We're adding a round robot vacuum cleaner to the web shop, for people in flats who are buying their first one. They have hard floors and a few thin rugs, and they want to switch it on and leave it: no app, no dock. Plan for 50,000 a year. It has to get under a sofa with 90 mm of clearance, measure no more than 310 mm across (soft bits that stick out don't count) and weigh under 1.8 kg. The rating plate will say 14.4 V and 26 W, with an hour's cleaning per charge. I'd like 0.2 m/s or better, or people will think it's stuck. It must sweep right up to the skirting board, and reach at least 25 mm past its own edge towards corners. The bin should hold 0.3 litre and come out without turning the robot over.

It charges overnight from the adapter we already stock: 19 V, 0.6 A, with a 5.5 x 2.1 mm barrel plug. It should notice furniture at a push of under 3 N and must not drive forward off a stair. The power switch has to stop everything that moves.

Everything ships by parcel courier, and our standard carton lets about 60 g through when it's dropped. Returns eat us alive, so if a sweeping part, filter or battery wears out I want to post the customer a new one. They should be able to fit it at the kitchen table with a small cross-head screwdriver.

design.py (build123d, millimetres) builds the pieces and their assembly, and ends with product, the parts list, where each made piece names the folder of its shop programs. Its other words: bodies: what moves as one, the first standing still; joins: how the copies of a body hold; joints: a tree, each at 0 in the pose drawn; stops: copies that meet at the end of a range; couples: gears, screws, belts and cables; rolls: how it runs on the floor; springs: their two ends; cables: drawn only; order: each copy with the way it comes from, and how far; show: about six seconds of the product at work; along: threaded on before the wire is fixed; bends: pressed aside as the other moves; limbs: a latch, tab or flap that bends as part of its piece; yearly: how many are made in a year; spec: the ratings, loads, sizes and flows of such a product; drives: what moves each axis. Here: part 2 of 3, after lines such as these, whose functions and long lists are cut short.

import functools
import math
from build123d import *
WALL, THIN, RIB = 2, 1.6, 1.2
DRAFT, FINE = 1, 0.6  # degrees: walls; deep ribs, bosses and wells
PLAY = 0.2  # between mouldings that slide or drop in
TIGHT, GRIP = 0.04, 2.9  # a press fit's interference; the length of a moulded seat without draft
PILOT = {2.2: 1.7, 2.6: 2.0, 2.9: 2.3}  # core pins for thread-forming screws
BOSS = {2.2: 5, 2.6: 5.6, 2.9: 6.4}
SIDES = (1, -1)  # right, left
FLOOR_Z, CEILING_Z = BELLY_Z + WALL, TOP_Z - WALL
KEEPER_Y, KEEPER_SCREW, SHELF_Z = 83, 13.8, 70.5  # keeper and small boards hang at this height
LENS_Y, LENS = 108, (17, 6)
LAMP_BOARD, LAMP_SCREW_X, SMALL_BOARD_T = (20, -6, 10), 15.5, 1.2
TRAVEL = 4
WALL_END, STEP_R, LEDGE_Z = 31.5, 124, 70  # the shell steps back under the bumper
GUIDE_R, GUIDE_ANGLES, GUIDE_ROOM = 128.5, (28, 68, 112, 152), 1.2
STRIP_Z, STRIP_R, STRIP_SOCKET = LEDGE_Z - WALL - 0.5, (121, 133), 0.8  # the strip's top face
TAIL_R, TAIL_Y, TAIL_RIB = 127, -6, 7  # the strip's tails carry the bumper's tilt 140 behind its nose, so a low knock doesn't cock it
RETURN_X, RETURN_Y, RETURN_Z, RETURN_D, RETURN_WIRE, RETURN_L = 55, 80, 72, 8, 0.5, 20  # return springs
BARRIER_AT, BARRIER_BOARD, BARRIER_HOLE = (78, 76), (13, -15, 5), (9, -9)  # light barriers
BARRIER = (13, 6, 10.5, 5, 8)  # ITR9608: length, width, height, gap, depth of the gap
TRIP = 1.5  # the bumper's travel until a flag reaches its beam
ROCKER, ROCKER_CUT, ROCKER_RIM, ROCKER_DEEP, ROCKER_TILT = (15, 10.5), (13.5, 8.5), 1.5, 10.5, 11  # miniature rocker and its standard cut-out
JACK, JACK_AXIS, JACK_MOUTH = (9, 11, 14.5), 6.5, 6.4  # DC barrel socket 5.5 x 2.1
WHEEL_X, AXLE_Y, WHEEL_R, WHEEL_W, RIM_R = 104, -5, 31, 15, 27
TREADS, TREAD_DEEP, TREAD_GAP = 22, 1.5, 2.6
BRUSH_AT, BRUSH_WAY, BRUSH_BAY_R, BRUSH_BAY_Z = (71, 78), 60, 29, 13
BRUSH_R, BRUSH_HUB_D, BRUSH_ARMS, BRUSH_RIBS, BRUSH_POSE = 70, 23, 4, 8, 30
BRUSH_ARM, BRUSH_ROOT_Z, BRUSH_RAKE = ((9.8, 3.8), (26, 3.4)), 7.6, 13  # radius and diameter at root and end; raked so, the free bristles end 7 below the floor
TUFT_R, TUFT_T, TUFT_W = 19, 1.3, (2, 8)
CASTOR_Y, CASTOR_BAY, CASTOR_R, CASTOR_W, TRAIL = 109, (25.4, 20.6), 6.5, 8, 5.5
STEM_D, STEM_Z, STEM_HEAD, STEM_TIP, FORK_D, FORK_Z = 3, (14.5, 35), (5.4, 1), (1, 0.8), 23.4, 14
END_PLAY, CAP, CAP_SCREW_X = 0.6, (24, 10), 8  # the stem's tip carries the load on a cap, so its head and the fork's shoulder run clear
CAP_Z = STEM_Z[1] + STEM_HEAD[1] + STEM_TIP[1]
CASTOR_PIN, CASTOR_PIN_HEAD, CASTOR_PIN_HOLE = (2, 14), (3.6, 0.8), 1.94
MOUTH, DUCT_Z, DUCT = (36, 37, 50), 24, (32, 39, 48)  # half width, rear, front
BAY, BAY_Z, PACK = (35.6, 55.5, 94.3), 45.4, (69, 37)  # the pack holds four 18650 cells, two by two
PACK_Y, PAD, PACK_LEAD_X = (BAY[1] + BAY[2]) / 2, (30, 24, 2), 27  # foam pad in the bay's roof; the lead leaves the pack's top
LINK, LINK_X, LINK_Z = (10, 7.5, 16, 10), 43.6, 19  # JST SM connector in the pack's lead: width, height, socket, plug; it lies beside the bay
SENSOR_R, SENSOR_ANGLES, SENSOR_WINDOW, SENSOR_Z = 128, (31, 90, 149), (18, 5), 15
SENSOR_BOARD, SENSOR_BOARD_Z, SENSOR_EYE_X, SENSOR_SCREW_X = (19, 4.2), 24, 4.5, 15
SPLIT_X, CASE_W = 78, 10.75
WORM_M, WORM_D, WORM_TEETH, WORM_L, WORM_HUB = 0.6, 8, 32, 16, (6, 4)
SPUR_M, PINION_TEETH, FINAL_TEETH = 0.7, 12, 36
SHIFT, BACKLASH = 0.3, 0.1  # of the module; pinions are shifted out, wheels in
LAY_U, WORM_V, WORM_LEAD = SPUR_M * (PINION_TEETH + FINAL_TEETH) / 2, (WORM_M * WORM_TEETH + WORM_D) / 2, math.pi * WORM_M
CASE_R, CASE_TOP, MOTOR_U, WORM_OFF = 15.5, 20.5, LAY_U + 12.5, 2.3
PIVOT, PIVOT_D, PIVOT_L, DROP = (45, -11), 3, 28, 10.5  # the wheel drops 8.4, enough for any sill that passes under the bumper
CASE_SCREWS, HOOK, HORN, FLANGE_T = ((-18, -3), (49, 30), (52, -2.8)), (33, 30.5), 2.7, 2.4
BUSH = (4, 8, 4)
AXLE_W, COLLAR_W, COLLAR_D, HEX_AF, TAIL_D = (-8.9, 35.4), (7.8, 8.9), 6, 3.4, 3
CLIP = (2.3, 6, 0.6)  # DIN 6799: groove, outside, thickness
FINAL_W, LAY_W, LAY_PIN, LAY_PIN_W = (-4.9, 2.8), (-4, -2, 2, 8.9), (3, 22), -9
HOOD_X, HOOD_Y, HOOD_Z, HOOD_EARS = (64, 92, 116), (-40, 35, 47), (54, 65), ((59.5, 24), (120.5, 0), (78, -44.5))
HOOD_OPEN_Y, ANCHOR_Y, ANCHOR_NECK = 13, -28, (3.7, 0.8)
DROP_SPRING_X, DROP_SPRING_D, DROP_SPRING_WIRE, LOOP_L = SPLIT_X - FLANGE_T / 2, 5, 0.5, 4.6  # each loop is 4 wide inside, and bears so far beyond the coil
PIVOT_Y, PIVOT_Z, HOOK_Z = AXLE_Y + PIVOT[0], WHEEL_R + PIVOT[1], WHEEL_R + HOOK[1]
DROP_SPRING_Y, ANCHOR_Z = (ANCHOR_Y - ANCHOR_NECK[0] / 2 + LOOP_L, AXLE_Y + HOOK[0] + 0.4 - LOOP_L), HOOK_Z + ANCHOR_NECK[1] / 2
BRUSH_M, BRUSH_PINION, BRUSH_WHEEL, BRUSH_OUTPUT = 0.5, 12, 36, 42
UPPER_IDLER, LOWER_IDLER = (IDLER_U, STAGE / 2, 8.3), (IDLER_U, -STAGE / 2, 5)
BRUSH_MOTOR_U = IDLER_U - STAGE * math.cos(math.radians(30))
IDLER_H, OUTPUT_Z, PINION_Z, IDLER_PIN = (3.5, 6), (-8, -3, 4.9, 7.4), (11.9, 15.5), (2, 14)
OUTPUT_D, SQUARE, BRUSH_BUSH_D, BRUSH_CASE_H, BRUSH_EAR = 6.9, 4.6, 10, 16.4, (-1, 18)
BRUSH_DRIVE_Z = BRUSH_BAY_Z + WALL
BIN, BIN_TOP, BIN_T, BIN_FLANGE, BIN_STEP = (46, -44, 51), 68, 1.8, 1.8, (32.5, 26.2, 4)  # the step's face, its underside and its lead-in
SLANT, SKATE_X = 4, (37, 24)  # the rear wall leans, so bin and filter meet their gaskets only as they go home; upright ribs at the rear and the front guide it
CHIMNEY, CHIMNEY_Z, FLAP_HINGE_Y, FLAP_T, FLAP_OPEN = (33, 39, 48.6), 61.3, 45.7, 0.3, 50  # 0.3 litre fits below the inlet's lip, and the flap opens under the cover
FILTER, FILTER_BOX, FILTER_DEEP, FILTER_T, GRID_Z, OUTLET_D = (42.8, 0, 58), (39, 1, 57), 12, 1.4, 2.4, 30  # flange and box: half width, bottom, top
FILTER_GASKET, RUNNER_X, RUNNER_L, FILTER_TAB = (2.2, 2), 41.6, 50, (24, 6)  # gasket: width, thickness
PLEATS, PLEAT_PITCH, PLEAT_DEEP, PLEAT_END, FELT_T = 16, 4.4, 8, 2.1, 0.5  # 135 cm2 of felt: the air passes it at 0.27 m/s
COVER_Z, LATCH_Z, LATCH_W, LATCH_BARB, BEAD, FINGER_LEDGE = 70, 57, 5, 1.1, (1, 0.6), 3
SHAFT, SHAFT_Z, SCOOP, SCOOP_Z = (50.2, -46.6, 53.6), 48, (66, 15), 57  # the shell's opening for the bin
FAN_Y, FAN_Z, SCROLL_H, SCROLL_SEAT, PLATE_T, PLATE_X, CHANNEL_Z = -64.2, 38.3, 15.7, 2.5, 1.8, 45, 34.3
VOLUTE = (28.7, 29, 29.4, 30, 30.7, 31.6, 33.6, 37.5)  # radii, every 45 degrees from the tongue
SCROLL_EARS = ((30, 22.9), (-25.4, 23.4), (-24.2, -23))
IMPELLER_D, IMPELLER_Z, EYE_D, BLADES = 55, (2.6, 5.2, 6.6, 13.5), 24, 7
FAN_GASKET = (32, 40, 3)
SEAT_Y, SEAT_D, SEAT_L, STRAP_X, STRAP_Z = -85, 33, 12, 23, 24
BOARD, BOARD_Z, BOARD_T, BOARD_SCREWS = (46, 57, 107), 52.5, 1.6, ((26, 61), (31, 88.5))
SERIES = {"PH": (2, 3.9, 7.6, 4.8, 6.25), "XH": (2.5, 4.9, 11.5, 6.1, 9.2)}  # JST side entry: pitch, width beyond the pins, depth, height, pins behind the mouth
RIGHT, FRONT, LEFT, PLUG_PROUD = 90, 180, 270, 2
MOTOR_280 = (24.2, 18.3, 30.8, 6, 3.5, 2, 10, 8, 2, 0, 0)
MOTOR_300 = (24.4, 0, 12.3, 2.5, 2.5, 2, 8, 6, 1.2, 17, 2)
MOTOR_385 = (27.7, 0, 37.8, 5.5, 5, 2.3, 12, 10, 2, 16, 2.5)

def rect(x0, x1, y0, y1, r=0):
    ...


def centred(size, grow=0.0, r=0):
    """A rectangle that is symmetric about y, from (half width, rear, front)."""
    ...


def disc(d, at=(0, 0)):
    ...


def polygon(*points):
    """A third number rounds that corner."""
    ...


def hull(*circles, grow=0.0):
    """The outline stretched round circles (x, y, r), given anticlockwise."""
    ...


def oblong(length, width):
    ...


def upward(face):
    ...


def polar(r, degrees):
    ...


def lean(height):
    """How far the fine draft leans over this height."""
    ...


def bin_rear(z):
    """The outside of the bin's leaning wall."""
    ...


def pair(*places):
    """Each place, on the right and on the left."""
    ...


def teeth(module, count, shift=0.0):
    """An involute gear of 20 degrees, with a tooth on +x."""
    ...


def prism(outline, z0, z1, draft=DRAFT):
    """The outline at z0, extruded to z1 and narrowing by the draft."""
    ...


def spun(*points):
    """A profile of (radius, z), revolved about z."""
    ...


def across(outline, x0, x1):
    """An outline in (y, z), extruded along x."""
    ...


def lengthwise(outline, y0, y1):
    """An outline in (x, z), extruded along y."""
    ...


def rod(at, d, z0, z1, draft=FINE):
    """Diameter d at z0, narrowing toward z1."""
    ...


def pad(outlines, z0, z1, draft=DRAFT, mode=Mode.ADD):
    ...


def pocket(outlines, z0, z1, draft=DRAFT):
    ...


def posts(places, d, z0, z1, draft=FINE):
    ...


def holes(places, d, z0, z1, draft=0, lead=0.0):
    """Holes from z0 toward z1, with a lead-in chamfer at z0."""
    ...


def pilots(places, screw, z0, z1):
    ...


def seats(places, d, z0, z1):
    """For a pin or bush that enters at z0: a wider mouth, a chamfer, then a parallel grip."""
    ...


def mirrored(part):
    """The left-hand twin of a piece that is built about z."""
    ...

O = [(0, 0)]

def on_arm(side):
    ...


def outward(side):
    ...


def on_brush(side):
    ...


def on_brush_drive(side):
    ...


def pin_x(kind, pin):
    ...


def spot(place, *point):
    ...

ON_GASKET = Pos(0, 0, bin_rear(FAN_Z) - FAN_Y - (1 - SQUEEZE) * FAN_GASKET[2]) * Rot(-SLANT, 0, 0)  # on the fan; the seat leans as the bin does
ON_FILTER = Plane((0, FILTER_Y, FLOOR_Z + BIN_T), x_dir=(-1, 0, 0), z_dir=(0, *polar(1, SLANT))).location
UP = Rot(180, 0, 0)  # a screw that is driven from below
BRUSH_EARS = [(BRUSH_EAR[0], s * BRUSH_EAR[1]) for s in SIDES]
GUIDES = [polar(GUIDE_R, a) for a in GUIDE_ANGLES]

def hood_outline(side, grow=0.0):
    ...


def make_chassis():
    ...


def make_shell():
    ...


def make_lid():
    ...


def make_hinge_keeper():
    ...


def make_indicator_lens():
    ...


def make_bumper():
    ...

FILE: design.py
def make_bumper_strip():
    (inner, outer), z0, tab, top = STRIP_R, STRIP_Z - WALL, RETURN_Y + RETURN_L - TRAVEL, CEILING_Z - 0.3
    flag_x, flag_y, end = BARRIER_AT[0], BARRIER_AT[1] + TRIP - TRAVEL, GUIDES[0][1] - 6
    reach = lambda x: math.sqrt(GUIDE_R**2 - x * x)
    seat = polygon((tab, STRIP_Z), (tab + WALL, STRIP_Z), (tab + WALL - 0.1, top), (tab + 0.8, top), (tab + 0.1, top - 0.8))  # its ramp takes the spring off the cage's lips
    with BuildPart() as strip:
        add(spun((inner, STRIP_Z), (TAIL_R, STRIP_Z), (TAIL_R, z0), (inner + 1.7, z0), (inner + 1.6, z0 - TAIL_RIB), (inner + 0.15, z0 - TAIL_RIB), (inner, z0 + 0.5)))  # tails and their rib
        add(spun((TAIL_R, z0), (outer, z0), (outer, STRIP_Z), (TAIL_R, STRIP_Z)) & prism(rect(-150, 150, end, 150), z0, STRIP_Z, 0))
        add(across(polygon((-150, z0 - TAIL_RIB), (TAIL_Y + 20, z0 - TAIL_RIB), (TAIL_Y, z0 - 1), (TAIL_Y, STRIP_Z), (-150, STRIP_Z)), -150, 150), mode=Mode.SUBTRACT)
        add(lengthwise(polygon((-GUIDES[1][0] + 6, z0 - TAIL_RIB), (GUIDES[1][0] - 6, z0 - TAIL_RIB), (GUIDES[1][0] - 18, z0), (-GUIDES[1][0] + 18, z0)), 0, 150), mode=Mode.SUBTRACT)  # the wires pass here
        for s in SIDES:
            pad(rect(s * (inner + 0.5), s * (TAIL_R - 0.5), TAIL_Y + 0.5, TAIL_Y + 4), STRIP_Z, LEDGE_Z - WALL - 0.1, 0)  # shoe that runs on the shell's track
            pad(rect(s * (RETURN_X - 4), s * (RETURN_X + 4), RETURN_Y + 2, reach(RETURN_X)), z0, STRIP_Z, 0)  # tongue under the spring
            add(across(seat, -150, 150) & prism(rect(s * RETURN_X - 1.8, s * RETURN_X + 1.8, 0, 150), STRIP_Z, top, FINE))
            pad(rect(s * (flag_x - 3), s * (flag_x + 3), BARRIER_AT[1] + 5, reach(flag_x)), z0, STRIP_Z, 0)
            pad(rect(s * (flag_x - 0.7), s * (flag_x + 0.7), flag_y, flag_y + 14), z0 + 0.5, z0 - 6)  # flag for the light barrier
        holes(GUIDES, BOSS[2.2] + PLAY, STRIP_Z, STRIP_Z - STRIP_SOCKET, lead=0.4)  # the bumper's bosses locate it
        holes(GUIDES, 2.4, z0, STRIP_Z)
    return strip.part



PIVOT_BOSS = (HOOD_X[1] - HOOD_X[0]) / 2 - THIN - 0.3


def case_outline(t=0.0):
    return hull((0, 0, CASE_R), (LAY_U, 0, MOTOR_U - LAY_U), (MOTOR_U - 3.3, CASE_TOP - 3.3, 3.3), (0, CASE_TOP - CASE_R, CASE_R), grow=-t)


def cradle(grow, u0, u1):
    """The motor's can with its flats, on +z of the split."""
    with BuildSketch() as section:
        add(disc(MOTOR_280[0] + 2 * grow, (WORM_V, 0)))
        add(rect(-20, 50, 0, MOTOR_280[1] / 2 + grow), mode=Mode.INTERSECT)
    return across(section.face(), u0 - 1, u1 + 1) & prism(rect(u0, u1, -20, 50), 0, CASE_W + 1, FINE)


def case_half():
    """What both halves share. It lies on +z of the split."""
    can_end = MOTOR_U + MOTOR_280[2] - MOTOR_280[3]
    rear, top, low = CASE_SCREWS
    with BuildPart() as half:
        pad(case_outline(), 0, CASE_W)
        add(cradle(THIN, MOTOR_U - THIN, can_end + THIN))
        pad([hull((*rear, 3.2), (-11, -2, 6)), hull((43, 22, 4), (50, 22, 4), (*top, 3.2)), hull((22, -4, 6), (*PIVOT, 3.6), (*low, 3.2), (47, 3, 3))], 0, FLANGE_T)
        posts([PIVOT], PIVOT_D + 3.4, 0, PIVOT_BOSS)
        pocket(case_outline(THIN), 0, CASE_W - THIN)
        add([cradle(0, MOTOR_U - 0.1, can_end + 0.2), cradle(-0.4, can_end - 1, can_end + 5)], mode=Mode.SUBTRACT)
        add(across(disc(MOTOR_280[7] + 0.1, (WORM_V, 0)), MOTOR_U - 3, MOTOR_U + 1), mode=Mode.SUBTRACT)
    return half.part


def make_right_outer_case():
    seat = CASE_W - THIN
    with BuildPart() as case:
        add(case_half())
        posts(O, BUSH[1] + 2 * THIN, seat, seat + BUSH[2] + 1.4)
        seats(O, BUSH[1] - TIGHT, seat, seat + BUSH[2])
        holes(O, BUSH[0] + 0.6, seat, 20)
        end = LAY_PIN_W + LAY_PIN[1] + PLAY  # the gear's pin is trapped between two blind holes
        posts([(LAY_U, 0)], LAY_PIN[0] + 3.2, seat, end + 1.4)
        seats([(LAY_U, 0)], LAY_PIN[0] + 0.05, seat, end)
        seats([PIVOT], PIVOT_D + 0.05, 0, PIVOT_BOSS)
        holes(CASE_SCREWS, 2.4, 0, FLANGE_T)
    return case.part


def make_left_inner_case():
    seat = CASE_W - THIN
    with BuildPart() as case:
        add(case_half())
        posts(O, BUSH[1] + 2 * THIN, seat, seat - BUSH[2])
        seats(O, BUSH[1] - TIGHT, seat - BUSH[2], seat)
        posts([(LAY_U, 0)], LAY_PIN[0] + 3.2, seat, PLAY - LAY_W[0])
        seats([(LAY_U, 0)], LAY_PIN[0] - TIGHT, PLAY - LAY_W[0], -LAY_PIN_W)
        seats([PIVOT], PIVOT_D - TIGHT, 0, PIVOT_BOSS)
        (u, v), root = HOOK, WORM_V + MOTOR_280[0] / 2 + THIN / 2  # an open horn, 3.6 across its corners: the spring's loop drops over it and lies in its throat
        pad(polygon((u - HORN - 1.2, root), (u + 3, root), (u, v), (u + 2, v + 3.5), (u + 2 - HORN, v + 3.5), (u - HORN, v)), 0, FLANGE_T)
        posts(CASE_SCREWS, BOSS[2.2] + 1, 0, 7.5)
        pilots(CASE_SCREWS, 2.2, 0, 7.5)
    return case.part


def make_left_outer_case():
    return mirrored(make_right_outer_case())


def make_right_inner_case():
    return mirrored(make_left_inner_case())


def hood_form(t):
    (x0, x1, x2), (y0, y1, y2), (low, high) = HOOD_X, HOOD_Y, HOOD_Z
    arch = polygon((y0 - 2 + t, 0), (y1 + 2 - t, 0), (y1 + 2 - t, high - t, 35 - t), (y0 - 2 + t, high - t, 35 - t))
    gears = polygon((y0 - 2 + t, 0), (y2 + 2, 0), (y2 + 2, low - t), (y0 - 2 + t, low - t, 14 - t))
    with BuildPart() as form:
        add(across(arch, x0, x2 + 2) & prism(rect(x1 - 2 + t, x2 + 5, y0 - 5, y1 + 5), PIVOT_Z, high + 1))
        add(across(gears, x0 - 2, x1 + 1))
        pad(hood_outline(1, -t), PIVOT_Z, high + 1, FINE, Mode.INTERSECT)
    return form.part


def hood_opening():
    """The motor stands out through the front of the hood."""
    (x0, x1, _), (_, y1, y2) = HOOD_X, HOOD_Y
    return [prism(rect(x0 + THIN, x1 - THIN, HOOD_OPEN_Y, y2 + 2), PIVOT_Z, HOOD_Z[0], FINE),
            across(polygon((HOOD_OPEN_Y + 2, HOOD_Z[1]), (HOOD_OPEN_Y + 2, HOOD_Z[0]), (y1, PIVOT_Z + 7), (y2 + 2, PIVOT_Z + 7), (y2 + 2, HOOD_Z[1])), x0 - 1, SPLIT_X)]


def make_right_hood():
    roof, anchor = HOOD_Z[0] - THIN, [(DROP_SPRING_X, ANCHOR_Y)]
    with BuildPart() as hood:
        add(hood_form(0))
        for x, y in HOOD_EARS:
            pad(hull((x, y, 3.4), (min(max(x, HOOD_X[0] + 4), HOOD_X[2] - 4), max(y, HOOD_Y[0] + 4), 4)), PIVOT_Z, PIVOT_Z + WALL, 0)
        add(hood_form(THIN), mode=Mode.SUBTRACT)
        add(hood_opening(), mode=Mode.SUBTRACT)
        pad(rect(SPLIT_X - 8, SPLIT_X + 8, AXLE_Y + 1, AXLE_Y + 1 + THIN), roof, WHEEL_R + CASE_TOP, 0)  # upper stop of the arm
        neck, high = ANCHOR_NECK  # the spring's hook lies round this neck, under a screw's head
        posts(anchor, 5.4, roof + 0.5, ANCHOR_Z - high)
        posts(anchor, neck, ANCHOR_Z - high, ANCHOR_Z)
        holes(anchor, PILOT[2.6] + 0.1, ANCHOR_Z, roof, FINE)
        holes(HOOD_EARS, 2.9, PIVOT_Z, PIVOT_Z + WALL)
        add(across(disc(PIVOT_D + PLAY, (PIVOT_Y, PIVOT_Z)), HOOD_X[0] - 1, HOOD_X[1] + 1), mode=Mode.SUBTRACT)
    return hood.part


def make_left_hood():
    with BuildPart() as hood:
        add(make_right_hood().mirror(Plane.YZ))
    return hood.part


WORM_TIP, WORM_ROOT, WORM_FOOT = WORM_D / 2 + WORM_M, WORM_D / 2 - 1.25 * WORM_M, 0.45  # radii; the groove's width at its foot


def make_worm():
    hub_d, hub_l = WORM_HUB
    mouth = WORM_FOOT / 2 + (WORM_TIP + 0.1 - WORM_ROOT) * math.tan(math.radians(20))
    groove = Plane.XZ * polygon((WORM_ROOT, -WORM_FOOT / 2), (WORM_TIP + 0.1, -mouth), (WORM_TIP + 0.1, mouth), (WORM_ROOT, WORM_FOOT / 2))
    turn = Solid.sweep(groove, Wire([Edge.make_helix(WORM_LEAD, WORM_LEAD, WORM_ROOT)]), is_frenet=True)
    with BuildPart() as worm:
        add(Rot(0, 0, 45) * spun((0, 0), (hub_d / 2, 0), (hub_d / 2, hub_l), (WORM_TIP, hub_l), (WORM_TIP, WORM_L - 0.8), (WORM_TIP - 0.8, WORM_L), (0, WORM_L)))
        for k in range(1, round(WORM_L / WORM_LEAD) + 2):
            add(Pos(0, 0, k * WORM_LEAD) * turn, mode=Mode.SUBTRACT)
        holes(O, MOTOR_280[5], 0, WORM_L)  # reamed; pressed over the knurl of the motor's shaft
    return worm.part


def make_worm_wheel():
    hub, w0, w1, w2 = LAY_W
    with BuildPart() as wheel:
        pad(teeth(WORM_M, WORM_TEETH), w0, w1, 0)
        holes(O, 14, w0, w0 + 1.8)
        posts(O, LAY_PIN[0] + 3, w0 + 1.8, hub)
        pad(teeth(SPUR_M, PINION_TEETH, SHIFT), w1, w2, 0)
        for end in (hub, w2):  # the bore's two core pins meet at its waist
            holes(O, LAY_PIN[0] + 0.3, end, (hub + w2) / 2, FINE, lead=0.3)
    return wheel.part


def make_final_gear():
    (hub, w0), w1 = FINAL_W, COLLAR_W[0]
    with BuildPart() as gear:
        pad(teeth(SPUR_M, FINAL_TEETH, -SHIFT), w0, w1, 0)
        holes(O, 19, w0, w1 - 2.2)
        posts(O, BUSH[0] + 4, w1 - 2.2, hub)
        holes(O, BUSH[0] - 2 * TIGHT, w1, hub, lead=0.3)
    return gear.part


HEX_W = [WHEEL_X - SPLIT_X + s * WHEEL_W / 2 for s in (-1, 1)]
GROOVE_W = (HEX_W[1], HEX_W[1] + CLIP[2] + 0.05)


def hexagon(across_flats):
    with BuildSketch() as sketch:
        RegularPolygon(across_flats / 2, 6, major_radius=False)
    return sketch.face()


def make_axle():
    """Knurled under the final gear; the hexagon keys the wheel, and an E-clip in the groove keeps it on."""
    r, (w0, w1), (c0, c1) = BUSH[0] / 2 - 0.01, AXLE_W, COLLAR_W
    with BuildPart() as axle:
        add(spun((0, w0), (r - 0.3, w0), (r, w0 + 0.3), (r, c0), (COLLAR_D / 2, c0), (COLLAR_D / 2, c1), (r, c1), (r, HEX_W[0]), (0, HEX_W[0])))
        pad(hexagon(HEX_AF), HEX_W[0], HEX_W[1] - 0.5, 0)
        posts(O, TAIL_D, HEX_W[1] - 0.5, w1, 0)
        holes(O, 2 * TAIL_D, *GROOVE_W)
        posts(O, CLIP[0], *GROOVE_W, 0)
    return axle.part


def make_wheel_hub():
    half, web = WHEEL_W / 2, 0.9
    with BuildPart() as hub:
        add(spun((0, -half), (4, -half), (4.1, -web), (RIM_R - 1.9, -web), (RIM_R - 1.8, -half), (RIM_R - 0.1, -half), (RIM_R, 0),
                 (RIM_R - 0.1, half), (RIM_R - 1.8, half), (RIM_R - 1.9, web), (4.1, web), (4, half), (0, half)))
        spokes = [Rot(0, 0, a) * rect(3, RIM_R - 1, -0.65, 0.65) for a in range(0, 360, 60)]
        pad(spokes, 0, half - 1, FINE)
        pad(spokes, 0, 1 - half, FINE)
        pocket(hexagon(HEX_AF - TIGHT), -half, half, 0)
        for s in SIDES:  # tapered mouths
            pocket(hexagon(HEX_AF + 0.16), s * half, s * GRIP / 2, FINE)
    return hub.part


def make_tyre():
    half = WHEEL_W / 2
    with BuildPart() as tyre:
        add(spun((RIM_R - 0.7, -half), (WHEEL_R - 0.8, -half), (WHEEL_R, 0.8 - half), (WHEEL_R, half - 0.8), (WHEEL_R - 0.8, half), (RIM_R - 0.7, half)))  # stretched over the rim
        for row in SIDES:  # two staggered rows of blocks
            gaps = [Rot(0, 0, (k + 0.5 + row / 4) * 360 / TREADS) * rect(WHEEL_R - TREAD_DEEP, WHEEL_R + 1, -TREAD_GAP / 2, TREAD_GAP / 2) for k in range(TREADS)]
            pocket(gaps, 0, row * half, 0)
    return tyre.part


def coil(d, wire, length):
    with BuildPart() as spring:
        posts(O, d, 0, length, 0)
        holes(O, d - 2 * wire, 0, length)
    return spring.part


def make_drop_spring():
    return coil(DROP_SPRING_D, DROP_SPRING_WIRE, DROP_SPRING_Y[1] - DROP_SPRING_Y[0])


def make_return_spring():
    return coil(RETURN_D, RETURN_WIRE, RETURN_L)


# Castor

def make_castor_fork():
    inner, r, top = CASTOR_W / 2 + 0.3, FORK_D / 2, CASTOR_BAY[1] - END_PLAY
    with BuildPart() as fork:
        add(spun((0, FORK_Z), (r - 1.7, FORK_Z), (r - 1.5, 10), (r - 0.2, 10), (r, FORK_Z + 1.8), (3.6, FORK_Z + 1.8), (3.5, top), (0, top)))
        pocket(rect(-inner - 4.2, inner + 4.2, -r - 1, -TRAIL), 9, FORK_Z, FINE)
        pad([rect(s * (inner - 0.15), s * (inner + 2.7), -TRAIL - 3.4, -TRAIL + 3.4, 0.8) for s in SIDES], FORK_Z, CASTOR_R - 2.6, FINE)
        add(across(disc(CASTOR_PIN_HOLE, (-TRAIL, CASTOR_R)), -r, r), mode=Mode.SUBTRACT)
        holes(O, STEM_D - TIGHT, top, FORK_Z, lead=0.3)
    return fork.part


def make_castor_wheel():
    half, r, bore = CASTOR_W / 2, CASTOR_R, (CASTOR_PIN[0] + PLAY) / 2
    side = [(bore, half), (2.5, half), (2.6, 1), (r - 2.7, 1), (r - 2.6, half - 0.3), (r - 0.9, half - 0.3), (r - 0.15, half - 2)]
    with BuildPart() as wheel:
        add(spun(*side, (r, 0), *[(x, -z) for x, z in side[::-1]]))
    return wheel.part


def headed(d, z0, z1, head, high):
    """The profile of a pin with its head on z1."""
    return [(0, z0), (d / 2 - 0.3, z0), (d / 2, z0 + 0.3), (d / 2, z1), (head / 2, z1), (head / 2, z1 + high - 0.3), (head / 2 - 0.3, z1 + high), (0, z1 + high)]


def stem_profile():
    """The head rises to a small tip."""
    return [*headed(STEM_D, *STEM_Z, *STEM_HEAD)[:-1], (STEM_TIP[0] / 2, CAP_Z), (0, CAP_Z)]


def make_castor_stem():  # knurled where the fork is pressed on
    with BuildPart() as stem:
        add(spun(*stem_profile()))
    return stem.part


def make_castor_cap():  # the stem's thrust pad
    with BuildPart() as cap:
        pad(oblong(*CAP), 0, WALL, 0)
        posts(O, STEM_HEAD[0] + 3.4, 0, -1.5, 0)
        holes(O, STEM_HEAD[0] + 1, -1.5, 0, lead=0.3)  # cup for the grease
        holes(pair((CAP_SCREW_X, 0)), 2.4, 0, WALL)
    return cap.part


def make_castor_pin():  # knurled under its head
    with BuildPart() as pin:
        add(spun(*headed(CASTOR_PIN[0], -CASTOR_PIN[1] / 2, CASTOR_PIN[1] / 2, *CASTOR_PIN_HEAD)))
    return pin.part



def brush_case_outline(t=0.0):
    return hull((0, 0, 13.4), (*LOWER_IDLER[:2], 11.8), (*UPPER_IDLER[:2], 11.8), grow=-t)


def brush_case_ears():
    return [hull((x, y, 3.4), (x + 1, y / 2, 5)) for x, y in BRUSH_EARS]


def make_brush_case():
    with BuildPart() as case:
        pad(brush_case_outline(), BRUSH_CASE_H, 0)
        pad(brush_case_ears(), BRUSH_CASE_H, BRUSH_CASE_H - WALL, 0)
        pocket(brush_case_outline(THIN), BRUSH_CASE_H, THIN)
        posts(O, BRUSH_BUSH_D, THIN, OUTPUT_Z[2] - 0.1)  # plain bush of the output shaft
        posts(O, BRUSH_BUSH_D, 0, OUTPUT_Z[1] + 0.3)
        r, (_, z0, z1, _) = (OUTPUT_D + PLAY) / 2, OUTPUT_Z
        add(spun((0, z0), (r + 0.05, z0), (r, THIN / 2), (r + 0.05, z1 - 0.4), (r + 0.4, z1), (0, z1)), mode=Mode.SUBTRACT)
        for idler in (UPPER_IDLER, LOWER_IDLER):
            posts([idler], 4.2, THIN, idler[2] - 0.1)
            seats([idler], IDLER_PIN[0] - TIGHT, idler[2] - 0.1, 1.9)
        holes(BRUSH_EARS, 2.9, BRUSH_CASE_H, BRUSH_CASE_H - WALL)
    return case.part


BRUSH_MOTOR_SCREWS = [(BRUSH_MOTOR_U, s * MOTOR_300[9] / 2) for s in SIDES]


def make_brush_cover():
    z0, z1 = BRUSH_CASE_H, BRUSH_CASE_H + THIN
    with BuildPart() as cover:
        pad([brush_case_outline(), *brush_case_ears()], z0, z1, 0)
        for idler in (UPPER_IDLER, LOWER_IDLER):
            posts([idler], 4.2, z0, idler[2] + IDLER_H[1] + PLAY)
            holes([idler], IDLER_PIN[0] + 0.05, idler[2] + IDLER_H[1] + PLAY, z0)
        holes([(BRUSH_MOTOR_U, 0)], MOTOR_300[7] + 0.1, z1, z0, lead=0.3)
        holes(BRUSH_MOTOR_SCREWS, 2.2, z0, z1)
        holes(BRUSH_EARS, 2.9, z0, z1)
    return cover.part


def make_brush_pinion():
    with BuildPart() as pinion:
        pad(teeth(BRUSH_M, BRUSH_PINION, SHIFT), *PINION_Z, 0)
        holes(O, MOTOR_300[5] - TIGHT, *PINION_Z[::-1], lead=0.3)
    return pinion.part


def make_brush_idler():
    with BuildPart() as idler:
        pad(teeth(BRUSH_M, BRUSH_PINION, SHIFT), 0, IDLER_H[0], 0)
        pad(teeth(BRUSH_M, BRUSH_WHEEL, -SHIFT), *IDLER_H, 0)
        holes(O, IDLER_PIN[0] + PLAY, 0, IDLER_H[1], lead=0.3)
    return idler.part


def make_brush_gear():
    tip, shoulder, z0, z1 = OUTPUT_Z
    with BuildPart() as gear:
        pad(teeth(BRUSH_M, BRUSH_OUTPUT, -SHIFT), z0, z1, 0)
        posts(O, OUTPUT_D, z0, shoulder, 0)
        pad(centred((SQUARE / 2, -SQUARE / 2, SQUARE / 2), r=0.5), shoulder, tip, FINE)
        holes(O, 3.4, z1, shoulder + 2, FINE)
        pilots(O, 2.2, tip, shoulder + 2)
    return gear.part


# Side brush

BRUSH_TOP, BRUSH_SEAT = BRUSH_DRIVE_Z + OUTPUT_Z[1], BRUSH_DRIVE_Z + OUTPUT_Z[0]
ON_TUFTS = [Rot(0, 0, k * 360 / BRUSH_ARMS) for k in range(BRUSH_ARMS)]


def raked(r):
    """The height of an arm's middle, and of its free bristles, at this radius."""
    return BRUSH_ROOT_Z - (r - BRUSH_ARM[0][0]) * math.tan(math.radians(BRUSH_RAKE))


def make_tuft(free=False):
    """It is straight when free; the floor bends it until its tips lie flat."""
    (root, tip), strands, neck, rake = TUFT_W, 5, BRUSH_ARM[1][0] + 1, math.radians(BRUSH_RAKE)
    end, half = BRUSH_R - 0.2, TUFT_T / 2 / math.cos(rake)
    edge = lambda x, f: (x, f * (root + (tip - root) * (x - neck) / (end - neck)) / 2)
    comb = []
    for k in range(strands):
        middle = 2 * (k + 0.5) / strands - 1
        comb += [edge(end, middle - 0.13), edge(end, middle + 0.13), edge((neck + end) / 2, middle + 1 / strands)]
    with BuildSketch() as side:
        with BuildLine():
            ends = []
            for up, level in ((-half, 0), (half, TUFT_T)):
                start, last = (TUFT_R - 1, raked(TUFT_R - 1) + up), (BRUSH_R, raked(BRUSH_R) + up if free else level)
                if free:
                    Line(start, last)
                else:
                    bend = (neck, raked(neck) + up)
                    touch = (neck + (bend[1] - level) / math.tan(rake / 2), level)
                    Line(start, bend)
                    TangentArc(touch, bend, tangent=(-1, 0))
                    Line(touch, last)
                ends.append((start, last))
            for low, high in zip(*ends):
                Line(low, high)
        make_face()
    with BuildPart() as tuft:
        add(lengthwise(upward(side.face()), -tip, tip))
        pad(polygon((TUFT_R, -root / 2), (neck, -root / 2), *comb[:-1], (neck, root / 2), (TUFT_R, root / 2)), -20, 20, 0, Mode.INTERSECT)
    return tuft.part


def make_brush():
    r, top, low = BRUSH_HUB_D / 2, BRUSH_TOP, BRUSH_SEAT - 3.4
    with BuildPart() as brush:
        add(spun((0, low), (6, low), (r, raked(r)), (r - 0.3, top), (r - 2.3, top), (r - 2.5, low + 4.8), (5.4, low + 2.2), (4.8, low + 2.2), (4.6, top), (0, top)))
        rib = lengthwise(polygon((5.5, low + 0.1), (8.5, low + 0.4), (r - 0.4, low + 2.4), (r - 0.3, raked(r)), (5.5, low + 1)), -RIB / 2, RIB / 2)
        add([Rot(0, 0, (k + 0.5) * 360 / BRUSH_RIBS) * rib for k in range(BRUSH_RIBS)])  # ribs round the screw's boss
        arm = Solid.make_loft([Wire.make_circle(d / 2, Plane((x, 0, raked(x)), x_dir=(0, 0, 1), z_dir=(1, 0, 0))) for x, d in BRUSH_ARM], ruled=True)
        add([place * arm for place in ON_TUFTS])
        pocket(centred((SQUARE / 2, -SQUARE / 2, SQUARE / 2), 0.05, 0.5), top, BRUSH_SEAT, FINE)
        holes(O, 4.8, low, low + WALL)
        holes(O, 2.4, low, top)
        add([place * make_tuft() for place in ON_TUFTS], mode=Mode.SUBTRACT)  # the tufts are moulded in
    return brush.part


# Floor sensor

def make_sensor_window():
    long, wide = SENSOR_WINDOW
    size = (long / 2, -wide / 2, wide / 2)
    with BuildPart() as window:
        pad(centred(size, 1.2, 1), SENSOR_Z, SENSOR_Z + 1.2, 0)
        pad(centred(size, -0.3, 1), SENSOR_Z, SENSOR_Z - 1.6, 0)
        pocket(rect(-0.8, 0.8, 0.1 - wide / 2, wide / 2 - 0.1), SENSOR_Z - 1.6, SENSOR_Z + 1.2, 0)  # the holder's blade parts the two panes
    return window.part


def make_sensor_holder():
    """Two dark tubes and a blade keep the emitter's light from the receiver."""
    z0, z1, eyes = SENSOR_Z + 1.2, SENSOR_BOARD_Z, pair((SENSOR_EYE_X, 0))
    with BuildPart() as holder:
        pad(rect(-SENSOR_EYE_X - 4, SENSOR_EYE_X + 4, -3.8, 3.8, 1), z1, z0)
        pad(hull((SENSOR_EYE_X + 2, 0, 3.2), (SENSOR_SCREW_X, 0, 3.2)), z1, z1 - THIN, 0)
        pocket([rect(x - 2.8, x + 2.8, -2.5, 2.5, 1) for x, _ in eyes], z1, z0)
        pad(rect(-0.7, 0.7, 0.2 - SENSOR_WINDOW[1] / 2, SENSOR_WINDOW[1] / 2 - 0.2), z0, SENSOR_Z - 1.6)
        holes([(SENSOR_SCREW_X, 0)], 2.4, z1, z1 - THIN)
    return holder.part


# Dust bin, under the lid

def bin_form(t):
    z0, (step, high, lead) = FLOOR_Z + t, BIN_STEP
    draft = lean(BIN_TOP - z0)
    with BuildPart() as form:
        loft([Pos(0, 0, BIN_TOP) * centred(BIN, -t, 5), Pos(0, 0, z0) * centred((BIN[0] - draft, bin_rear(z0), BIN[2] - draft), -t, 5)], ruled=True)
        overhang = polygon((step - lead - 1.4 * t, FLOOR_Z), (70, FLOOR_Z), (70, high + t), (step - t + lean(high - FLOOR_Z), high + t), (step - t, FLOOR_Z + lead + 0.4 * t))
        add(across(overhang, -60, 60), mode=Mode.SUBTRACT)  # it overhangs the suction duct
        pocket(centred(CHIMNEY, t, 2), high, CHIMNEY_Z + t, FINE)  # the inlet rises above the dust
    return form.part


def runner(y):
    """How far the filter's wedges stand off its rear face, at this height."""
    return THIN + 0.4 + y * math.tan(math.radians(SLANT + FINE))


def make_bin():
    x, (_, foot, z0), (wide, high) = BIN[0] - BIN_T, spot(ON_FILTER, 0, 0, runner(0)), BEAD
    with BuildPart() as guides:  # they wedge the filter against the rear wall
        y = foot - lean(z0 - FLOOR_Z)
        pad([rect(s * (FILTER_BOX[0] + 0.3), s * (x + 2), y, y + 2.2) for s in SIDES], FLOOR_Z, z0 + RUNNER_L, FINE)
    with BuildPart() as bin_:
        add(bin_form(0))
        pad(centred(BIN, BIN_FLANGE, 5), BIN_TOP, BIN_TOP - WALL, 0)
        pad([rect(s * x, s * (BIN[0] + BIN_FLANGE), y - 0.7, y + 0.7) for s in SIDES for y in (-3, 3)], BIN_TOP - WALL, LATCH_Z, FINE)  # catches for the cover's latches
        y = BIN[1] - BIN_FLANGE
        skate = across(polygon((y, BIN_TOP), (y + lean(BIN_TOP - FLOOR_Z), FLOOR_Z + 8), (bin_rear(FLOOR_Z) - 1, FLOOR_Z), (bin_rear(FLOOR_Z) + 1, FLOOR_Z), (BIN[1] + 1, BIN_TOP)), -BIN[0], BIN[0])
        add([skate & prism(rect(s * SKATE_X[0] - 1.2, s * SKATE_X[0] + 1.2, -60, 0), BIN_TOP, FLOOR_Z, FINE) for s in SIDES])  # keep its heel off the fan's gasket
        y, z = BIN[2] + BIN_FLANGE, BIN_STEP[1]
        skate = across(polygon((y, BIN_TOP), (BIN[2] - 1, BIN_TOP), (BIN[2] - 1, z), (y - 2, z), (y - lean(BIN_TOP - z), z + 5)), -BIN[0], BIN[0])
        add([skate & prism(rect(s * SKATE_X[1] - 1, s * SKATE_X[1] + 1, 0, 60), BIN_TOP, z, FINE) for s in SIDES])  # keep its step off the duct
        add(bin_form(BIN_T) - guides.part, mode=Mode.SUBTRACT)
        add(prism(centred(BIN, wide / 2, 5), BIN_TOP, BIN_TOP + high, 0) - prism(centred(BIN, -wide / 2, 5), BIN_TOP, BIN_TOP + high, 0))  # narrow bead on which the cover seals
        pocket(rect(1.5 - CHIMNEY[0], CHIMNEY[0] - 1.5, CHIMNEY[1] + 0.5, FLAP_HINGE_Y, 1), CHIMNEY_Z, CHIMNEY_Z + BIN_T, 0)
        add(bin_outlet(), mode=Mode.SUBTRACT)
    return bin_.part


def bin_outlet():
    return lengthwise(disc(OUTLET_D, (0, FAN_Z)), -100, bin_rear(FLOOR_Z) + 4)


def latch_window(side):
    return prism(rect(side * (BIN[0] + BIN_FLANGE - LATCH_BARB), side * (BIN[0] + 4), -LATCH_W, LATCH_W), COVER_Z + BIN_T, LATCH_Z - 0.1, FINE)


def make_bin_cover():
    top, x = COVER_Z + BIN_T, BIN[0] + BIN_FLANGE + PLAY
    lip = (BIN[0] - BIN_T - 0.3, BIN[1] + BIN_T + 1.4, BIN[2] - BIN_T - 0.3)
    with BuildPart() as cover:
        pad(centred(BIN, BIN_FLANGE, 5), COVER_Z, top, 0)
        add(prism(centred(lip, r=3), COVER_Z, COVER_Z - 3, 0) - prism(centred(lip, -RIB, 3), COVER_Z, COVER_Z - 3, 0))  # lip that enters the bin and holds the filter down
        for s in SIDES:  # loop latches, each under a ledge by which the bin is lifted
            loop = polygon((s * (x - 1), top), (s * (x + 1.5), top), (s * (x + 1.3), LATCH_Z - 3.5), (s * (x + 0.2), LATCH_Z - 3.5), (s * x, COVER_Z), (s * (x - 1), COVER_Z))
            barb = polygon((s * (x - LATCH_BARB), LATCH_Z - 0.1), (s * (x + 1), LATCH_Z - 0.1), (s * (x + 1), LATCH_Z - 3.5), (s * (x + 0.2), LATCH_Z - 3.5), (s * (x - LATCH_BARB), LATCH_Z - 0.8))
            add(lengthwise(loop, -10, 10) & prism(rect(-60, 60, -LATCH_W - 3, LATCH_W + 3), top, LATCH_Z - 4, FINE))
            pad(rect(s * (x - 2), s * (x + 1.5 + FINGER_LEDGE), -SCOOP[1] + 4, SCOOP[1] - 4, 1), top, COVER_Z, 0)
            add(lengthwise(barb, 0.5 - LATCH_W, LATCH_W - 0.5))
            add(latch_window(s), mode=Mode.SUBTRACT)
    return cover.part

def make_filter_frame():
    """z runs forward from the gasket's face. The box is too deep to enter the guides back to front."""
    (wide, long), top = FILTER_TAB, FILTER_BOX[2]
    with BuildPart() as frame:
        pad(centred(FILTER, r=1), 0, THIN, 0)
        pad(centred(FILTER_BOX, r=2), THIN, FILTER_DEEP, FINE)
        wedge = across(polygon((0, THIN), (0, runner(0)), (RUNNER_L, runner(RUNNER_L)), (RUNNER_L + 3, THIN)), -BIN[0], BIN[0])
        add([wedge & prism(rect(s * RUNNER_X - 0.7, s * RUNNER_X + 0.7, -1, top), THIN, FILTER_DEEP, FINE) for s in SIDES])
        pad(rect(-wide / 2, wide / 2, top - FILTER_T, top - lean(FILTER_DEEP - THIN)), FILTER_DEEP, FILTER_DEEP + long, FINE)  # tab to pull it by
        pocket(centred(FILTER_BOX, -FILTER_T, 2), 0, GRID_Z, 0)  # room for the air behind the grid
        pocket(centred(FILTER_BOX, -FILTER_T, 2), FILTER_DEEP, GRID_Z + FILTER_T, FINE)
        with BuildSketch(mode=Mode.PRIVATE) as panes:
            with Locations((0, FILTER[2] / 2)), GridLocations(24, 26, 3, 2):
                RectangleRounded(22.5, 24.5, 1.5)
        pocket(list(panes.faces()), GRID_Z, GRID_Z + FILTER_T, 0)
    return frame.part


def cut_sheet(outline, opening, thickness):
    with BuildPart() as sheet:
        pad(outline, 0, thickness, 0)
        if opening:
            pocket(opening, 0, thickness, 0)
    return sheet.part


FELT_W, FOLD_R = FILTER_BOX[2] - FILTER_BOX[1] - 2 * FILTER_T - 0.3, 1.5 * FELT_T  # the folds' radius, at the middle of the felt


def pleat_section():
    run, rise, half = PLEAT_PITCH / 2, PLEAT_DEEP - FELT_T - 2 * FOLD_R, PLEATS * PLEAT_PITCH / 2
    angle = math.atan2(rise, run) + math.asin(2 * FOLD_R / math.hypot(run, rise))  # of the straight between two folds
    with BuildSketch() as section:
        with BuildLine():
            ends = []
            for off in (-FELT_T / 2, FELT_T / 2):
                last = (-half - PLEAT_END, FELT_T / 2 + off)
                ends.append([last, (half + PLEAT_END, last[1])])
                for k in range(2 * PLEATS + 1):
                    way = 1 if k % 2 else -1
                    r, x, z = FOLD_R + way * off, k * PLEAT_PITCH / 2 - half, PLEAT_DEEP / 2 + way * (PLEAT_DEEP / 2 - FELT_T / 2 - FOLD_R)
                    turns = (-angle * (k > 0), angle * (k < 2 * PLEATS))
                    fold = [(x + r * math.sin(a), z + way * r * math.cos(a)) for a in (turns[0], sum(turns) / 2, turns[1])]
                    Line(last, fold[0])
                    ThreePointArc(*fold)
                    last = fold[2]
                Line(last, ends[-1][1])
            for low, high in zip(*ends):
                Line(low, high)
        make_face()
    return upward(section.face())


def make_filter_felt():
    """Pleated; its edges are potted in the frame."""
    with BuildPart() as felt:
        add(lengthwise(pleat_section(), -FELT_W / 2, FELT_W / 2))
    return felt.part


def make_inlet_flap():
    return cut_sheet(rect(-CHIMNEY[0], CHIMNEY[0], CHIMNEY[1] - 1.3, CHIMNEY[2], 1), None, FLAP_T)



def make_filter_gasket():
    size = (FILTER_BOX[0] + 1, FILTER[1] + 0.3, FILTER[2] - 0.3)
    return cut_sheet(centred(size, r=3), centred(size, -FILTER_GASKET[0], 3), FILTER_GASKET[1])


def make_cover_gasket():
    return cut_sheet(centred(BIN, 1.3, 5), centred(BIN, -1.3, 5), 2)


def make_duct_gasket():
    return cut_sheet(centred(DUCT, 2.5, 2), centred(DUCT, -0.5, 2), 3)


def make_fan_gasket():
    return cut_sheet(disc(FAN_GASKET[1]), disc(FAN_GASKET[0]), FAN_GASKET[2])


def make_battery_pad():
    return cut_sheet(rect(-PAD[0], 0, -PAD[1] / 2, PAD[1] / 2, 2), None, PAD[2])


# Fan, behind the bin

OUTLET_V = -23


def volute(grow):
    """A spiral from the tongue round to the outlet, low on the left."""
    points = [polar(r + grow, -45 * (k + 1)) for k, r in enumerate(VOLUTE)]
    low = OUTLET_V - 6 - grow
    tongue = (points[0][0] - 2 * grow, -math.sqrt((VOLUTE[0] + grow) ** 2 - (points[0][0] - 2 * grow) ** 2))
    with BuildSketch() as sketch:
        with BuildLine():
            Spline(tongue, *points[1:])
            Polyline(points[-1], (points[-1][0], low + 3), (tongue[0], low + 3), tongue)
        make_face()
    return upward(sketch.face())


def volute_body(grow, z0):
    taper = (SCROLL_H - z0) * math.tan(math.radians(DRAFT))
    with BuildPart() as body:
        loft([Pos(0, 0, z0) * volute(grow - taper), Pos(0, 0, SCROLL_H) * volute(grow)], ruled=True)
    return body.part


def scroll_outlet():
    """A window of 250 mm2 in the back wall, clear of the impeller: the air leaves rearward, into the exhaust chamber."""
    near, far, low, high = VOLUTE[0] * 0.74, VOLUTE[-1] - 0.7, OUTLET_V - 2.4, -5
    return prism(polygon((VOLUTE[0] + 0.5, high), (far, high), (far, low), (near, low), (near, OUTLET_V + 2)), 0, WALL, 0)


FAN_MOTOR_SCREWS = pair((MOTOR_385[9] / 2, 0))


def make_scroll():
    with BuildPart() as scroll:
        add(volute_body(THIN, 0))
        posts(SCROLL_EARS, BOSS[2.2] + 0.6, SCROLL_H, SCROLL_H - 7)
        add(volute_body(0, WALL), mode=Mode.SUBTRACT)
        add(scroll_outlet(), mode=Mode.SUBTRACT)
        posts(O, MOTOR_385[9] + 6, WALL, SCROLL_SEAT, 0)  # seat of the motor's screws, which enter it by one diameter
        holes(O, MOTOR_385[7] + 0.1, 0, SCROLL_SEAT, lead=0.3)
        holes(FAN_MOTOR_SCREWS, 2.8, 0, SCROLL_SEAT)
        pilots(SCROLL_EARS, 2.2, SCROLL_H, SCROLL_H - 7)
    return scroll.part


def make_inlet_plate():
    z0, z1, bore = SCROLL_H, SCROLL_H + PLATE_T, EYE_D + 3.6
    with BuildPart() as plate:
        pad(rect(-PLATE_X, PLATE_X, FLOOR_Z - FAN_Z, VOLUTE[5] + 2, 2), z0, z1, 0)
        foot, top = FLOOR_Z + 2 - FAN_Z, CHANNEL_Z - FAN_Z  # wedges that take up the play and draft of the chassis's channels
        wedge = polygon((foot, z0), (foot, z0 - PLAY), (top, z0 - PLAY - lean(top - foot)), (top, z0))
        add([across(wedge, s * (PLATE_X - 2.6), s * PLATE_X) for s in SIDES])
        ring = rod((0, 0), FAN_GASKET[1] + 0.6, z1, z1 + 5) - rod((0, 0), FAN_GASKET[0] - 0.2, z1 + 5, z1)
        add(ring & ON_GASKET * rod((0, 0), 2 * FAN_GASKET[1], -6, 0, 0))  # leaning seat of the gasket
        holes(O, bore, z0, z1, FINE)
        pad([rect(x - 0.6, x + 0.6, -h, h) for x in (-7.5, 0, 7.5) for h in [math.sqrt((bore / 2 + 1) ** 2 - x * x)]], z1, z1 + 1.4, 0)  # grille
        holes(SCROLL_EARS, 2.4, z0, z1)
    return plate.part


def blades(grow=0.0):
    """Backward curved."""
    with BuildSketch() as blade:
        SlotArc(Edge.make_three_point_arc(polar(EYE_D / 2 + 1.2, 0), polar(20, 27), polar(IMPELLER_D / 2 - 1.2, 50)), RIB + 2 * grow)
    return [Rot(0, 0, k * 360 / BLADES) * upward(blade.face()) for k in range(BLADES)]


def make_impeller():
    hub, z0, z1, z2 = IMPELLER_Z
    with BuildPart() as impeller:
        add(spun((0, hub), (2.9, hub), (3, z0), (IMPELLER_D / 2, z0), (IMPELLER_D / 2, z1), (4.2, z1), (3, z1 + 1.4), (2.6, z2 - 1.5), (0, z2 - 1.5)))
        pad(blades(0.05), z1, z2 + 0.3)
        holes(O, MOTOR_385[5], hub, z2, lead=0.3)  # pressed over the knurl of the motor's shaft
    return impeller.part


def make_impeller_shroud():
    z, r = IMPELLER_Z[3], EYE_D / 2
    with BuildPart() as shroud:
        add(spun((r, z), (IMPELLER_D / 2, z), (IMPELLER_D / 2, z + 1.4), (r + 1.2, z + 1.4), (r + 1.15, z + 3.2), (r + 0.05, z + 3.2)))
        pocket(blades(-0.05), z, z + 0.3, 0)  # the blades are welded into these grooves
    return shroud.part


def make_motor_seat():
    with BuildPart() as seat:
        posts(O, SEAT_D, -SEAT_L / 2, SEAT_L / 2, 0)
        holes(O, MOTOR_385[0] - 0.7, -SEAT_L / 2, SEAT_L / 2)
    return seat.part


def strap_arch(t):
    r = SEAT_D / 2 - 0.2 + t
    with BuildSketch() as arch:
        with BuildLine():
            ThreePointArc((r, FAN_Z), (0, FAN_Z + r), (-r, FAN_Z))
            Polyline((-r, FAN_Z), (-r - 0.4, STRAP_Z), (r + 0.4, STRAP_Z), (r, FAN_Z))
        make_face()
    return lengthwise(upward(arch.face()), -10, 10)


def make_motor_strap():
    with BuildPart() as strap:
        add(strap_arch(WALL))
        pad(rect(-30, 30, -10, 10), STRAP_Z, STRAP_Z + WALL, 0)
        pad(rect(-STRAP_X - 4, STRAP_X + 4, -5, 5, 3), STRAP_Z, 60, FINE, Mode.INTERSECT)
        add(strap_arch(0), mode=Mode.SUBTRACT)
        holes(pair((STRAP_X, 0)), 2.9, STRAP_Z, STRAP_Z + WALL)
    return strap.part


# Boards. Each is drawn bare, its parts' side up

def bare_board(outline, thickness, mounts, d):
    with BuildPart() as board:
        pad(outline, 0, thickness, 0)
        holes(mounts, d, 0, thickness)
    return board.part


def make_main_board():
    return bare_board(centred(BOARD, r=2), BOARD_T, pair(*BOARD_SCREWS), 2.4)


def make_lamp_board():
    return bare_board(centred(LAMP_BOARD, r=1), SMALL_BOARD_T, pair((LAMP_SCREW_X, 0)), 2.4)


def make_barrier_board():
    return bare_board(centred(BARRIER_BOARD, r=1), SMALL_BOARD_T, pair(BARRIER_HOLE), 2.3)


def make_sensor_board():
    return bare_board(centred((SENSOR_BOARD[0], -SENSOR_BOARD[1], SENSOR_BOARD[1]), r=1), SMALL_BOARD_T, [(SENSOR_SCREW_X, 0)], 2.4)


# Bought parts

def make_motor(sizes):
    d, flats, length, cap, tabs, shaft, _, boss, boss_h, pitch, thread = sizes
    with BuildPart() as motor:
        for inset, z0, z1 in ((0, 0, cap - length), (0.5, cap - length, -length)):  # steel can, plastic end cap
            add(rod((0, 0), d - 2 * inset, z0, z1, 0) & prism(rect(-d, d, inset - (flats or 2 * d) / 2, (flats or 2 * d) / 2 - inset), z0, z1, 0))
        fillet(motor.faces().sort_by(Axis.Z)[-1].edges(), 0.9)
        posts(O, boss, 0, boss_h, 0)
        posts(O, boss, -length, -length - tabs / 2, 0)  # rear bearing
        holes(O, shaft + 0.04, boss_h, -boss_h - 1)
        pad([rect(s * d / 3 - 0.2, s * d / 3 + 0.2, -d / 20, d / 20) for s in SIDES], -length, -length - tabs, 0)  # terminals
        if thread:
            holes(pair((pitch / 2, 0)), thread, 0, -3)
    return motor.part


def make_motor_shaft(sizes, knurl=0.0):
    with BuildPart() as shaft:
        posts(O, sizes[5], -sizes[8] - 0.9, sizes[6], 0)
        chamfer(shaft.edges().group_by(Axis.Z)[-1], 0.2)
        if knurl:
            posts(O, sizes[5] + knurl, sizes[8] + 0.5, sizes[6] - 0.5, 0)
    return shaft.part


def make_battery():
    """Lies along x, on z = 0."""
    length, side = PACK
    with BuildPart() as pack:
        add(across(rect(-side / 2, side / 2, 0, side, side / 4), -length / 2, length / 2))
        fillet(pack.faces().filter_by(Axis.X).edges(), 1)
    return pack.part


def make_rocker_housing():
    (long, wide), (cut_l, cut_w) = ROCKER, ROCKER_CUT
    with BuildPart() as housing:
        pad(rect(-long / 2, long / 2, -wide / 2, wide / 2, 1), 0, ROCKER_RIM, 0)
        chamfer(housing.faces().sort_by(Axis.Z)[-1].edges(), 0.5)
        pad(centred((cut_l / 2, -cut_w / 2, cut_w / 2), -0.15), 0, -ROCKER_DEEP, 0)
        end = cut_l / 2 - 0.2
        add([lengthwise(polygon((s * end, -THIN + 0.1), (s * (end + 0.7), -THIN - 0.3), (s * end, -6.8)), -1.9, 1.9) for s in SIDES])  # snap wedges
        pocket(centred((cut_l / 2 - 1.15, 0.85 - cut_w / 2, cut_w / 2 - 0.85)), ROCKER_RIM, -4, 0)
        add(lengthwise(disc(1.3, (0, ROCKER_RIM / 2)), 0.4 - cut_w / 2, cut_w / 2 - 0.4), mode=Mode.SUBTRACT)
        pad([rect(x - 0.4, x + 0.4, -1.4, 1.4) for x in (0, 5)], -ROCKER_DEEP, -ROCKER_DEEP - 6, 0)  # tabs
    return housing.part


def make_rocker():
    r, half, top = ROCKER_CUT[0] / 2 - 1.3, ROCKER_CUT[1] / 2, ROCKER_RIM / 2 + 0.3
    tip = top + r * math.tan(math.radians(ROCKER_TILT))
    with BuildPart() as rocker:
        add(lengthwise(polygon((0, top), (r, tip), (r, -2), (-r, -2), (-r, tip)), 1 - half, half - 1))
        add(lengthwise(disc(2 * r), -half, half), mode=Mode.INTERSECT)
        add(lengthwise(disc(1.2), 0.45 - half, half - 0.45))
    return rocker.part


def make_jack_body():
    """The mouth is at the origin and faces +z; the terminals point to -y."""
    wide, high, long = JACK
    with BuildPart() as body:
        pad(rect(-wide / 2, wide / 2, -JACK_AXIS, high - JACK_AXIS), 0, -3.5, 0)
        pad(rect(-wide / 2, wide / 2, -JACK_AXIS, 0), 0, -long, 0)
        posts(O, 8.1, 0, -long, 0)
        holes(O, JACK_MOUTH, 0, -9.5)
    return body.part


def make_jack_contacts():
    with BuildPart() as metal:
        add(spun((0, -9.5), (1, -9.5), (1, -1, 0.6), (0, -1)))
        for z in (-7.7, -13.7):
            pad(rect(-1.2, 1.2, -JACK_AXIS - 3.5, -JACK_AXIS), z - 0.2, z + 0.2, 0)
    return metal.part


def make_light_barrier():
    """Stands on z = 0; the beam crosses along x."""
    long, wide, high, gap, deep = BARRIER
    with BuildPart() as barrier:
        pad(rect(-long / 2, long / 2, -wide / 2, wide / 2), 0, high, 0)
        pocket(rect(-gap / 2, gap / 2, -wide, wide), high, high - deep, 0)
    return barrier.part


def plug_nose(kind, grow=0.0):
    """The part of a JST plug that enters its socket, with the rib that keys it."""
    _, beyond, _, high, _ = SERIES[kind[:2]]
    half = beyond / 2 - pin_x(kind, 1) - 0.6 + grow
    return lengthwise(polygon((-half, 0.7 - grow), (half, 0.7 - grow), (half, high - 0.7 + grow), (0.6, high - 0.7 + grow), (0.6, high), (-0.6, high), (-0.6, high - 0.7 + grow), (-half, high - 0.7 + grow)), 0, 4.8)


def make_socket(kind):
    _, beyond, deep, high, _ = SERIES[kind[:2]]
    with BuildPart() as socket:
        pad(centred((beyond / 2 - pin_x(kind, 1), 0, deep)), 0, high, 0)
        add(plug_nose(kind), mode=Mode.SUBTRACT)
    return socket.part


def make_plug(kind):
    _, beyond, _, high, _ = SERIES[kind[:2]]
    with BuildPart() as plug:
        pad(centred((beyond / 2 - pin_x(kind, 1), -PLUG_PROUD, 0)), 0.3, high, 0)
        add(plug_nose(kind, 0.01))
    return plug.part


def link_nose(grow=0.0):
    wide, high, _, _ = LINK
    return lengthwise(polygon((0.9 - wide / 2 - grow, 1 - grow), (wide / 2 - 0.9 + grow, 1 - grow), (wide / 2 - 0.9 + grow, high - 2.6), (wide / 2 - 2, high - 1.6 + grow), (0.9 - wide / 2 - grow, high - 1.6 + grow)), -7, 0)


def make_link_socket():
    """The mouth is at the origin and faces +y."""
    wide, high, long, _ = LINK
    with BuildPart() as socket:
        pad(centred((wide / 2, -long, 0)), 0, high, 0)
        add(link_nose(), mode=Mode.SUBTRACT)
    return socket.part


def make_link_plug():
    wide, high, _, long = LINK
    with BuildPart() as plug:
        pad(centred((wide / 2 - 0.5, 0, long)), 0, high - 1.6, 0)
        pad(centred((2, 0.5, long - 2)), high - 1.6, high, 0)  # thumb latch
        add(link_nose(0.01))
    return plug.part


def make_bush():
    with BuildPart() as bush:
        posts(O, BUSH[1], 0, BUSH[2], 0)
        holes(O, BUSH[0] + 0.02, 0, BUSH[2])
        chamfer(bush.edges().filter_by(GeomType.CIRCLE), 0.2)
    return bush.part


def make_pin(d, length):
    with BuildPart() as pin:
        posts(O, d, 0, length, 0)
        chamfer(pin.edges().filter_by(GeomType.CIRCLE), d / 10)
    return pin.part


def make_clip():
    groove, outside, thickness = CLIP
    with BuildPart() as clip:
        posts(O, outside, 0, thickness, 0)
        holes(O, groove, 0, thickness)
        pocket(rect(0, outside, -0.45 * groove, 0.45 * groove), 0, thickness, 0)
    return clip.part


def make_screw(d, length, machine=False):
    """Pan head with a cross recess: ISO 7045, or thread-forming with a point."""
    head, high = (d, 0.82 * d) if machine else (0.95 * d, 0.83 * d)
    point = [(0.38 * d, -length), (d / 2, 0.12 * d - length)] if machine else [(0.1 * d, -length), (d / 2, 0.8 * d - length)]
    with BuildPart() as screw:
        add(spun((0, -length), *point, (d / 2, 0), (head, 0), (head, high / 2), (0.63 * head, high), (0, high)))
        pocket([Rot(0, 0, a) * rect(-d / 2, d / 2, -d / 9, d / 9) for a in (0, 90)], high, high / 3, 0)
    return screw.part


# Gears in mesh

def meshed(angle, count, other, toward):
    """Where a tooth of the other gear stands, when this one has a tooth at angle and the other lies toward that direction."""
    return toward + 180 + 180 / other - (angle - toward) * count / other


def bearing(a, b):
    return math.degrees(math.atan2(b[1] - a[1], b[0] - a[0]))


LAY_TURN = meshed(0, FINAL_TEETH, PINION_TEETH, 0)
WORM_TURN = 180 - 360 * (MOTOR_U - WORM_OFF - LAY_U + WORM_M * WORM_TEETH / 2 * math.radians(LAY_TURN - 90)) / WORM_LEAD


def brush_train(side):
    """The places of the output gear, the lower and the upper idler, and the motor's pinion."""
    output = side * (BRUSH_POSE - BRUSH_WAY)
    lower = meshed(output, BRUSH_OUTPUT, BRUSH_PINION, bearing((0, 0), LOWER_IDLER))
    upper = meshed(lower, BRUSH_WHEEL, BRUSH_PINION, bearing(LOWER_IDLER, UPPER_IDLER))
    pinion = meshed(upper, BRUSH_WHEEL, BRUSH_PINION, bearing(UPPER_IDLER, (BRUSH_MOTOR_U, 0)))
    return [on_brush_drive(side) * Pos(*at) * Rot(0, 0, turn) for at, turn in (((0, 0), output), (LOWER_IDLER, lower), (UPPER_IDLER, upper), ((BRUSH_MOTOR_U, 0), pinion))]


def on_brush_motor(side):
    return on_brush_drive(side) * Pos(BRUSH_MOTOR_U, 0, BRUSH_CASE_H + THIN) * Rot(0, 0, 90) * UP


def on_hub(side):
    return on_brush(side) * Rot(0, 0, side * (BRUSH_POSE - BRUSH_WAY))


def on_axle(side, w=0.0, at=(0, 0), turn=0.0):
    return on_arm(side) * Pos(*at) * Rot(0, 0, turn) * outward(side) * Pos(0, 0, w)


def on_barrier(side):
    return Pos(side * BARRIER_AT[0], BARRIER_AT[1], SHELF_Z) * Rot(0, 180, 0)


FORWARD = Rot(-90, 0, 0)  # lays z along y
SPRUNG = Pos(0, TRAVEL, 0)  # the bumper at rest
ON_LAMP = Pos(0, LENS_Y, SHELF_Z - SMALL_BOARD_T)
ON_CASTOR = Pos(0, CASTOR_Y, 0)
ON_CASTOR_AXLE = ON_CASTOR * Pos(0, -TRAIL, CASTOR_R) * Rot(0, 90, 0)

if __name__ == "__main__":
    small, medium, large = make_screw(2.2, 6.5), make_screw(2.2, 9.5), make_screw(2.6, 9.5)
    shell_screw, anchor_screw, m2, m25, clip = make_screw(2.9, 13), make_screw(2.6, 6.5), make_screw(2, 4, True), make_screw(2.5, 5, True), make_clip()
    wheel_motor, wheel_shaft, brush_motor, brush_shaft = make_motor(MOTOR_280), make_motor_shaft(MOTOR_280, 0.02), make_motor(MOTOR_300), make_motor_shaft(MOTOR_300, 0.02)
    worm, worm_wheel, final_gear, axle, hub, tyre, bush = make_worm(), make_worm_wheel(), make_final_gear(), make_axle(), make_wheel_hub(), make_tyre(), make_bush()
    lay_pin, pivot_pin, idler_pin = make_pin(*LAY_PIN), make_pin(PIVOT_D, PIVOT_L), make_pin(*IDLER_PIN)
    brush_case, brush_cover, brush_gear, idler, pinion = make_brush_case(), make_brush_cover(), make_brush_gear(), make_brush_idler(), make_brush_pinion()
    brush, tuft, drop_spring, return_spring = make_brush(), make_tuft(), make_drop_spring(), make_return_spring()
    window, holder, sensor_board, barrier_board, barrier = make_sensor_window(), make_sensor_holder(), make_sensor_board(), make_barrier_board(), make_light_barrier()
    assembly = Compound(children=[
        Pos() * make_chassis(),  # Chassis-1
        Pos() * make_shell(),  # Shell-1
        Pos() * make_lid(),  # Lid-1
        Pos() * make_hinge_keeper(),  # Hinge keeper-1
        Pos(0, LENS_Y) * make_indicator_lens(),  # Indicator lens-1
        SPRUNG * make_bumper(),  # Bumper-1
        SPRUNG * make_bumper_strip(),  # Bumper strip-1
        *[Pos(s * RETURN_X, RETURN_Y, RETURN_Z) * FORWARD * return_spring for s in SIDES],  # Return spring
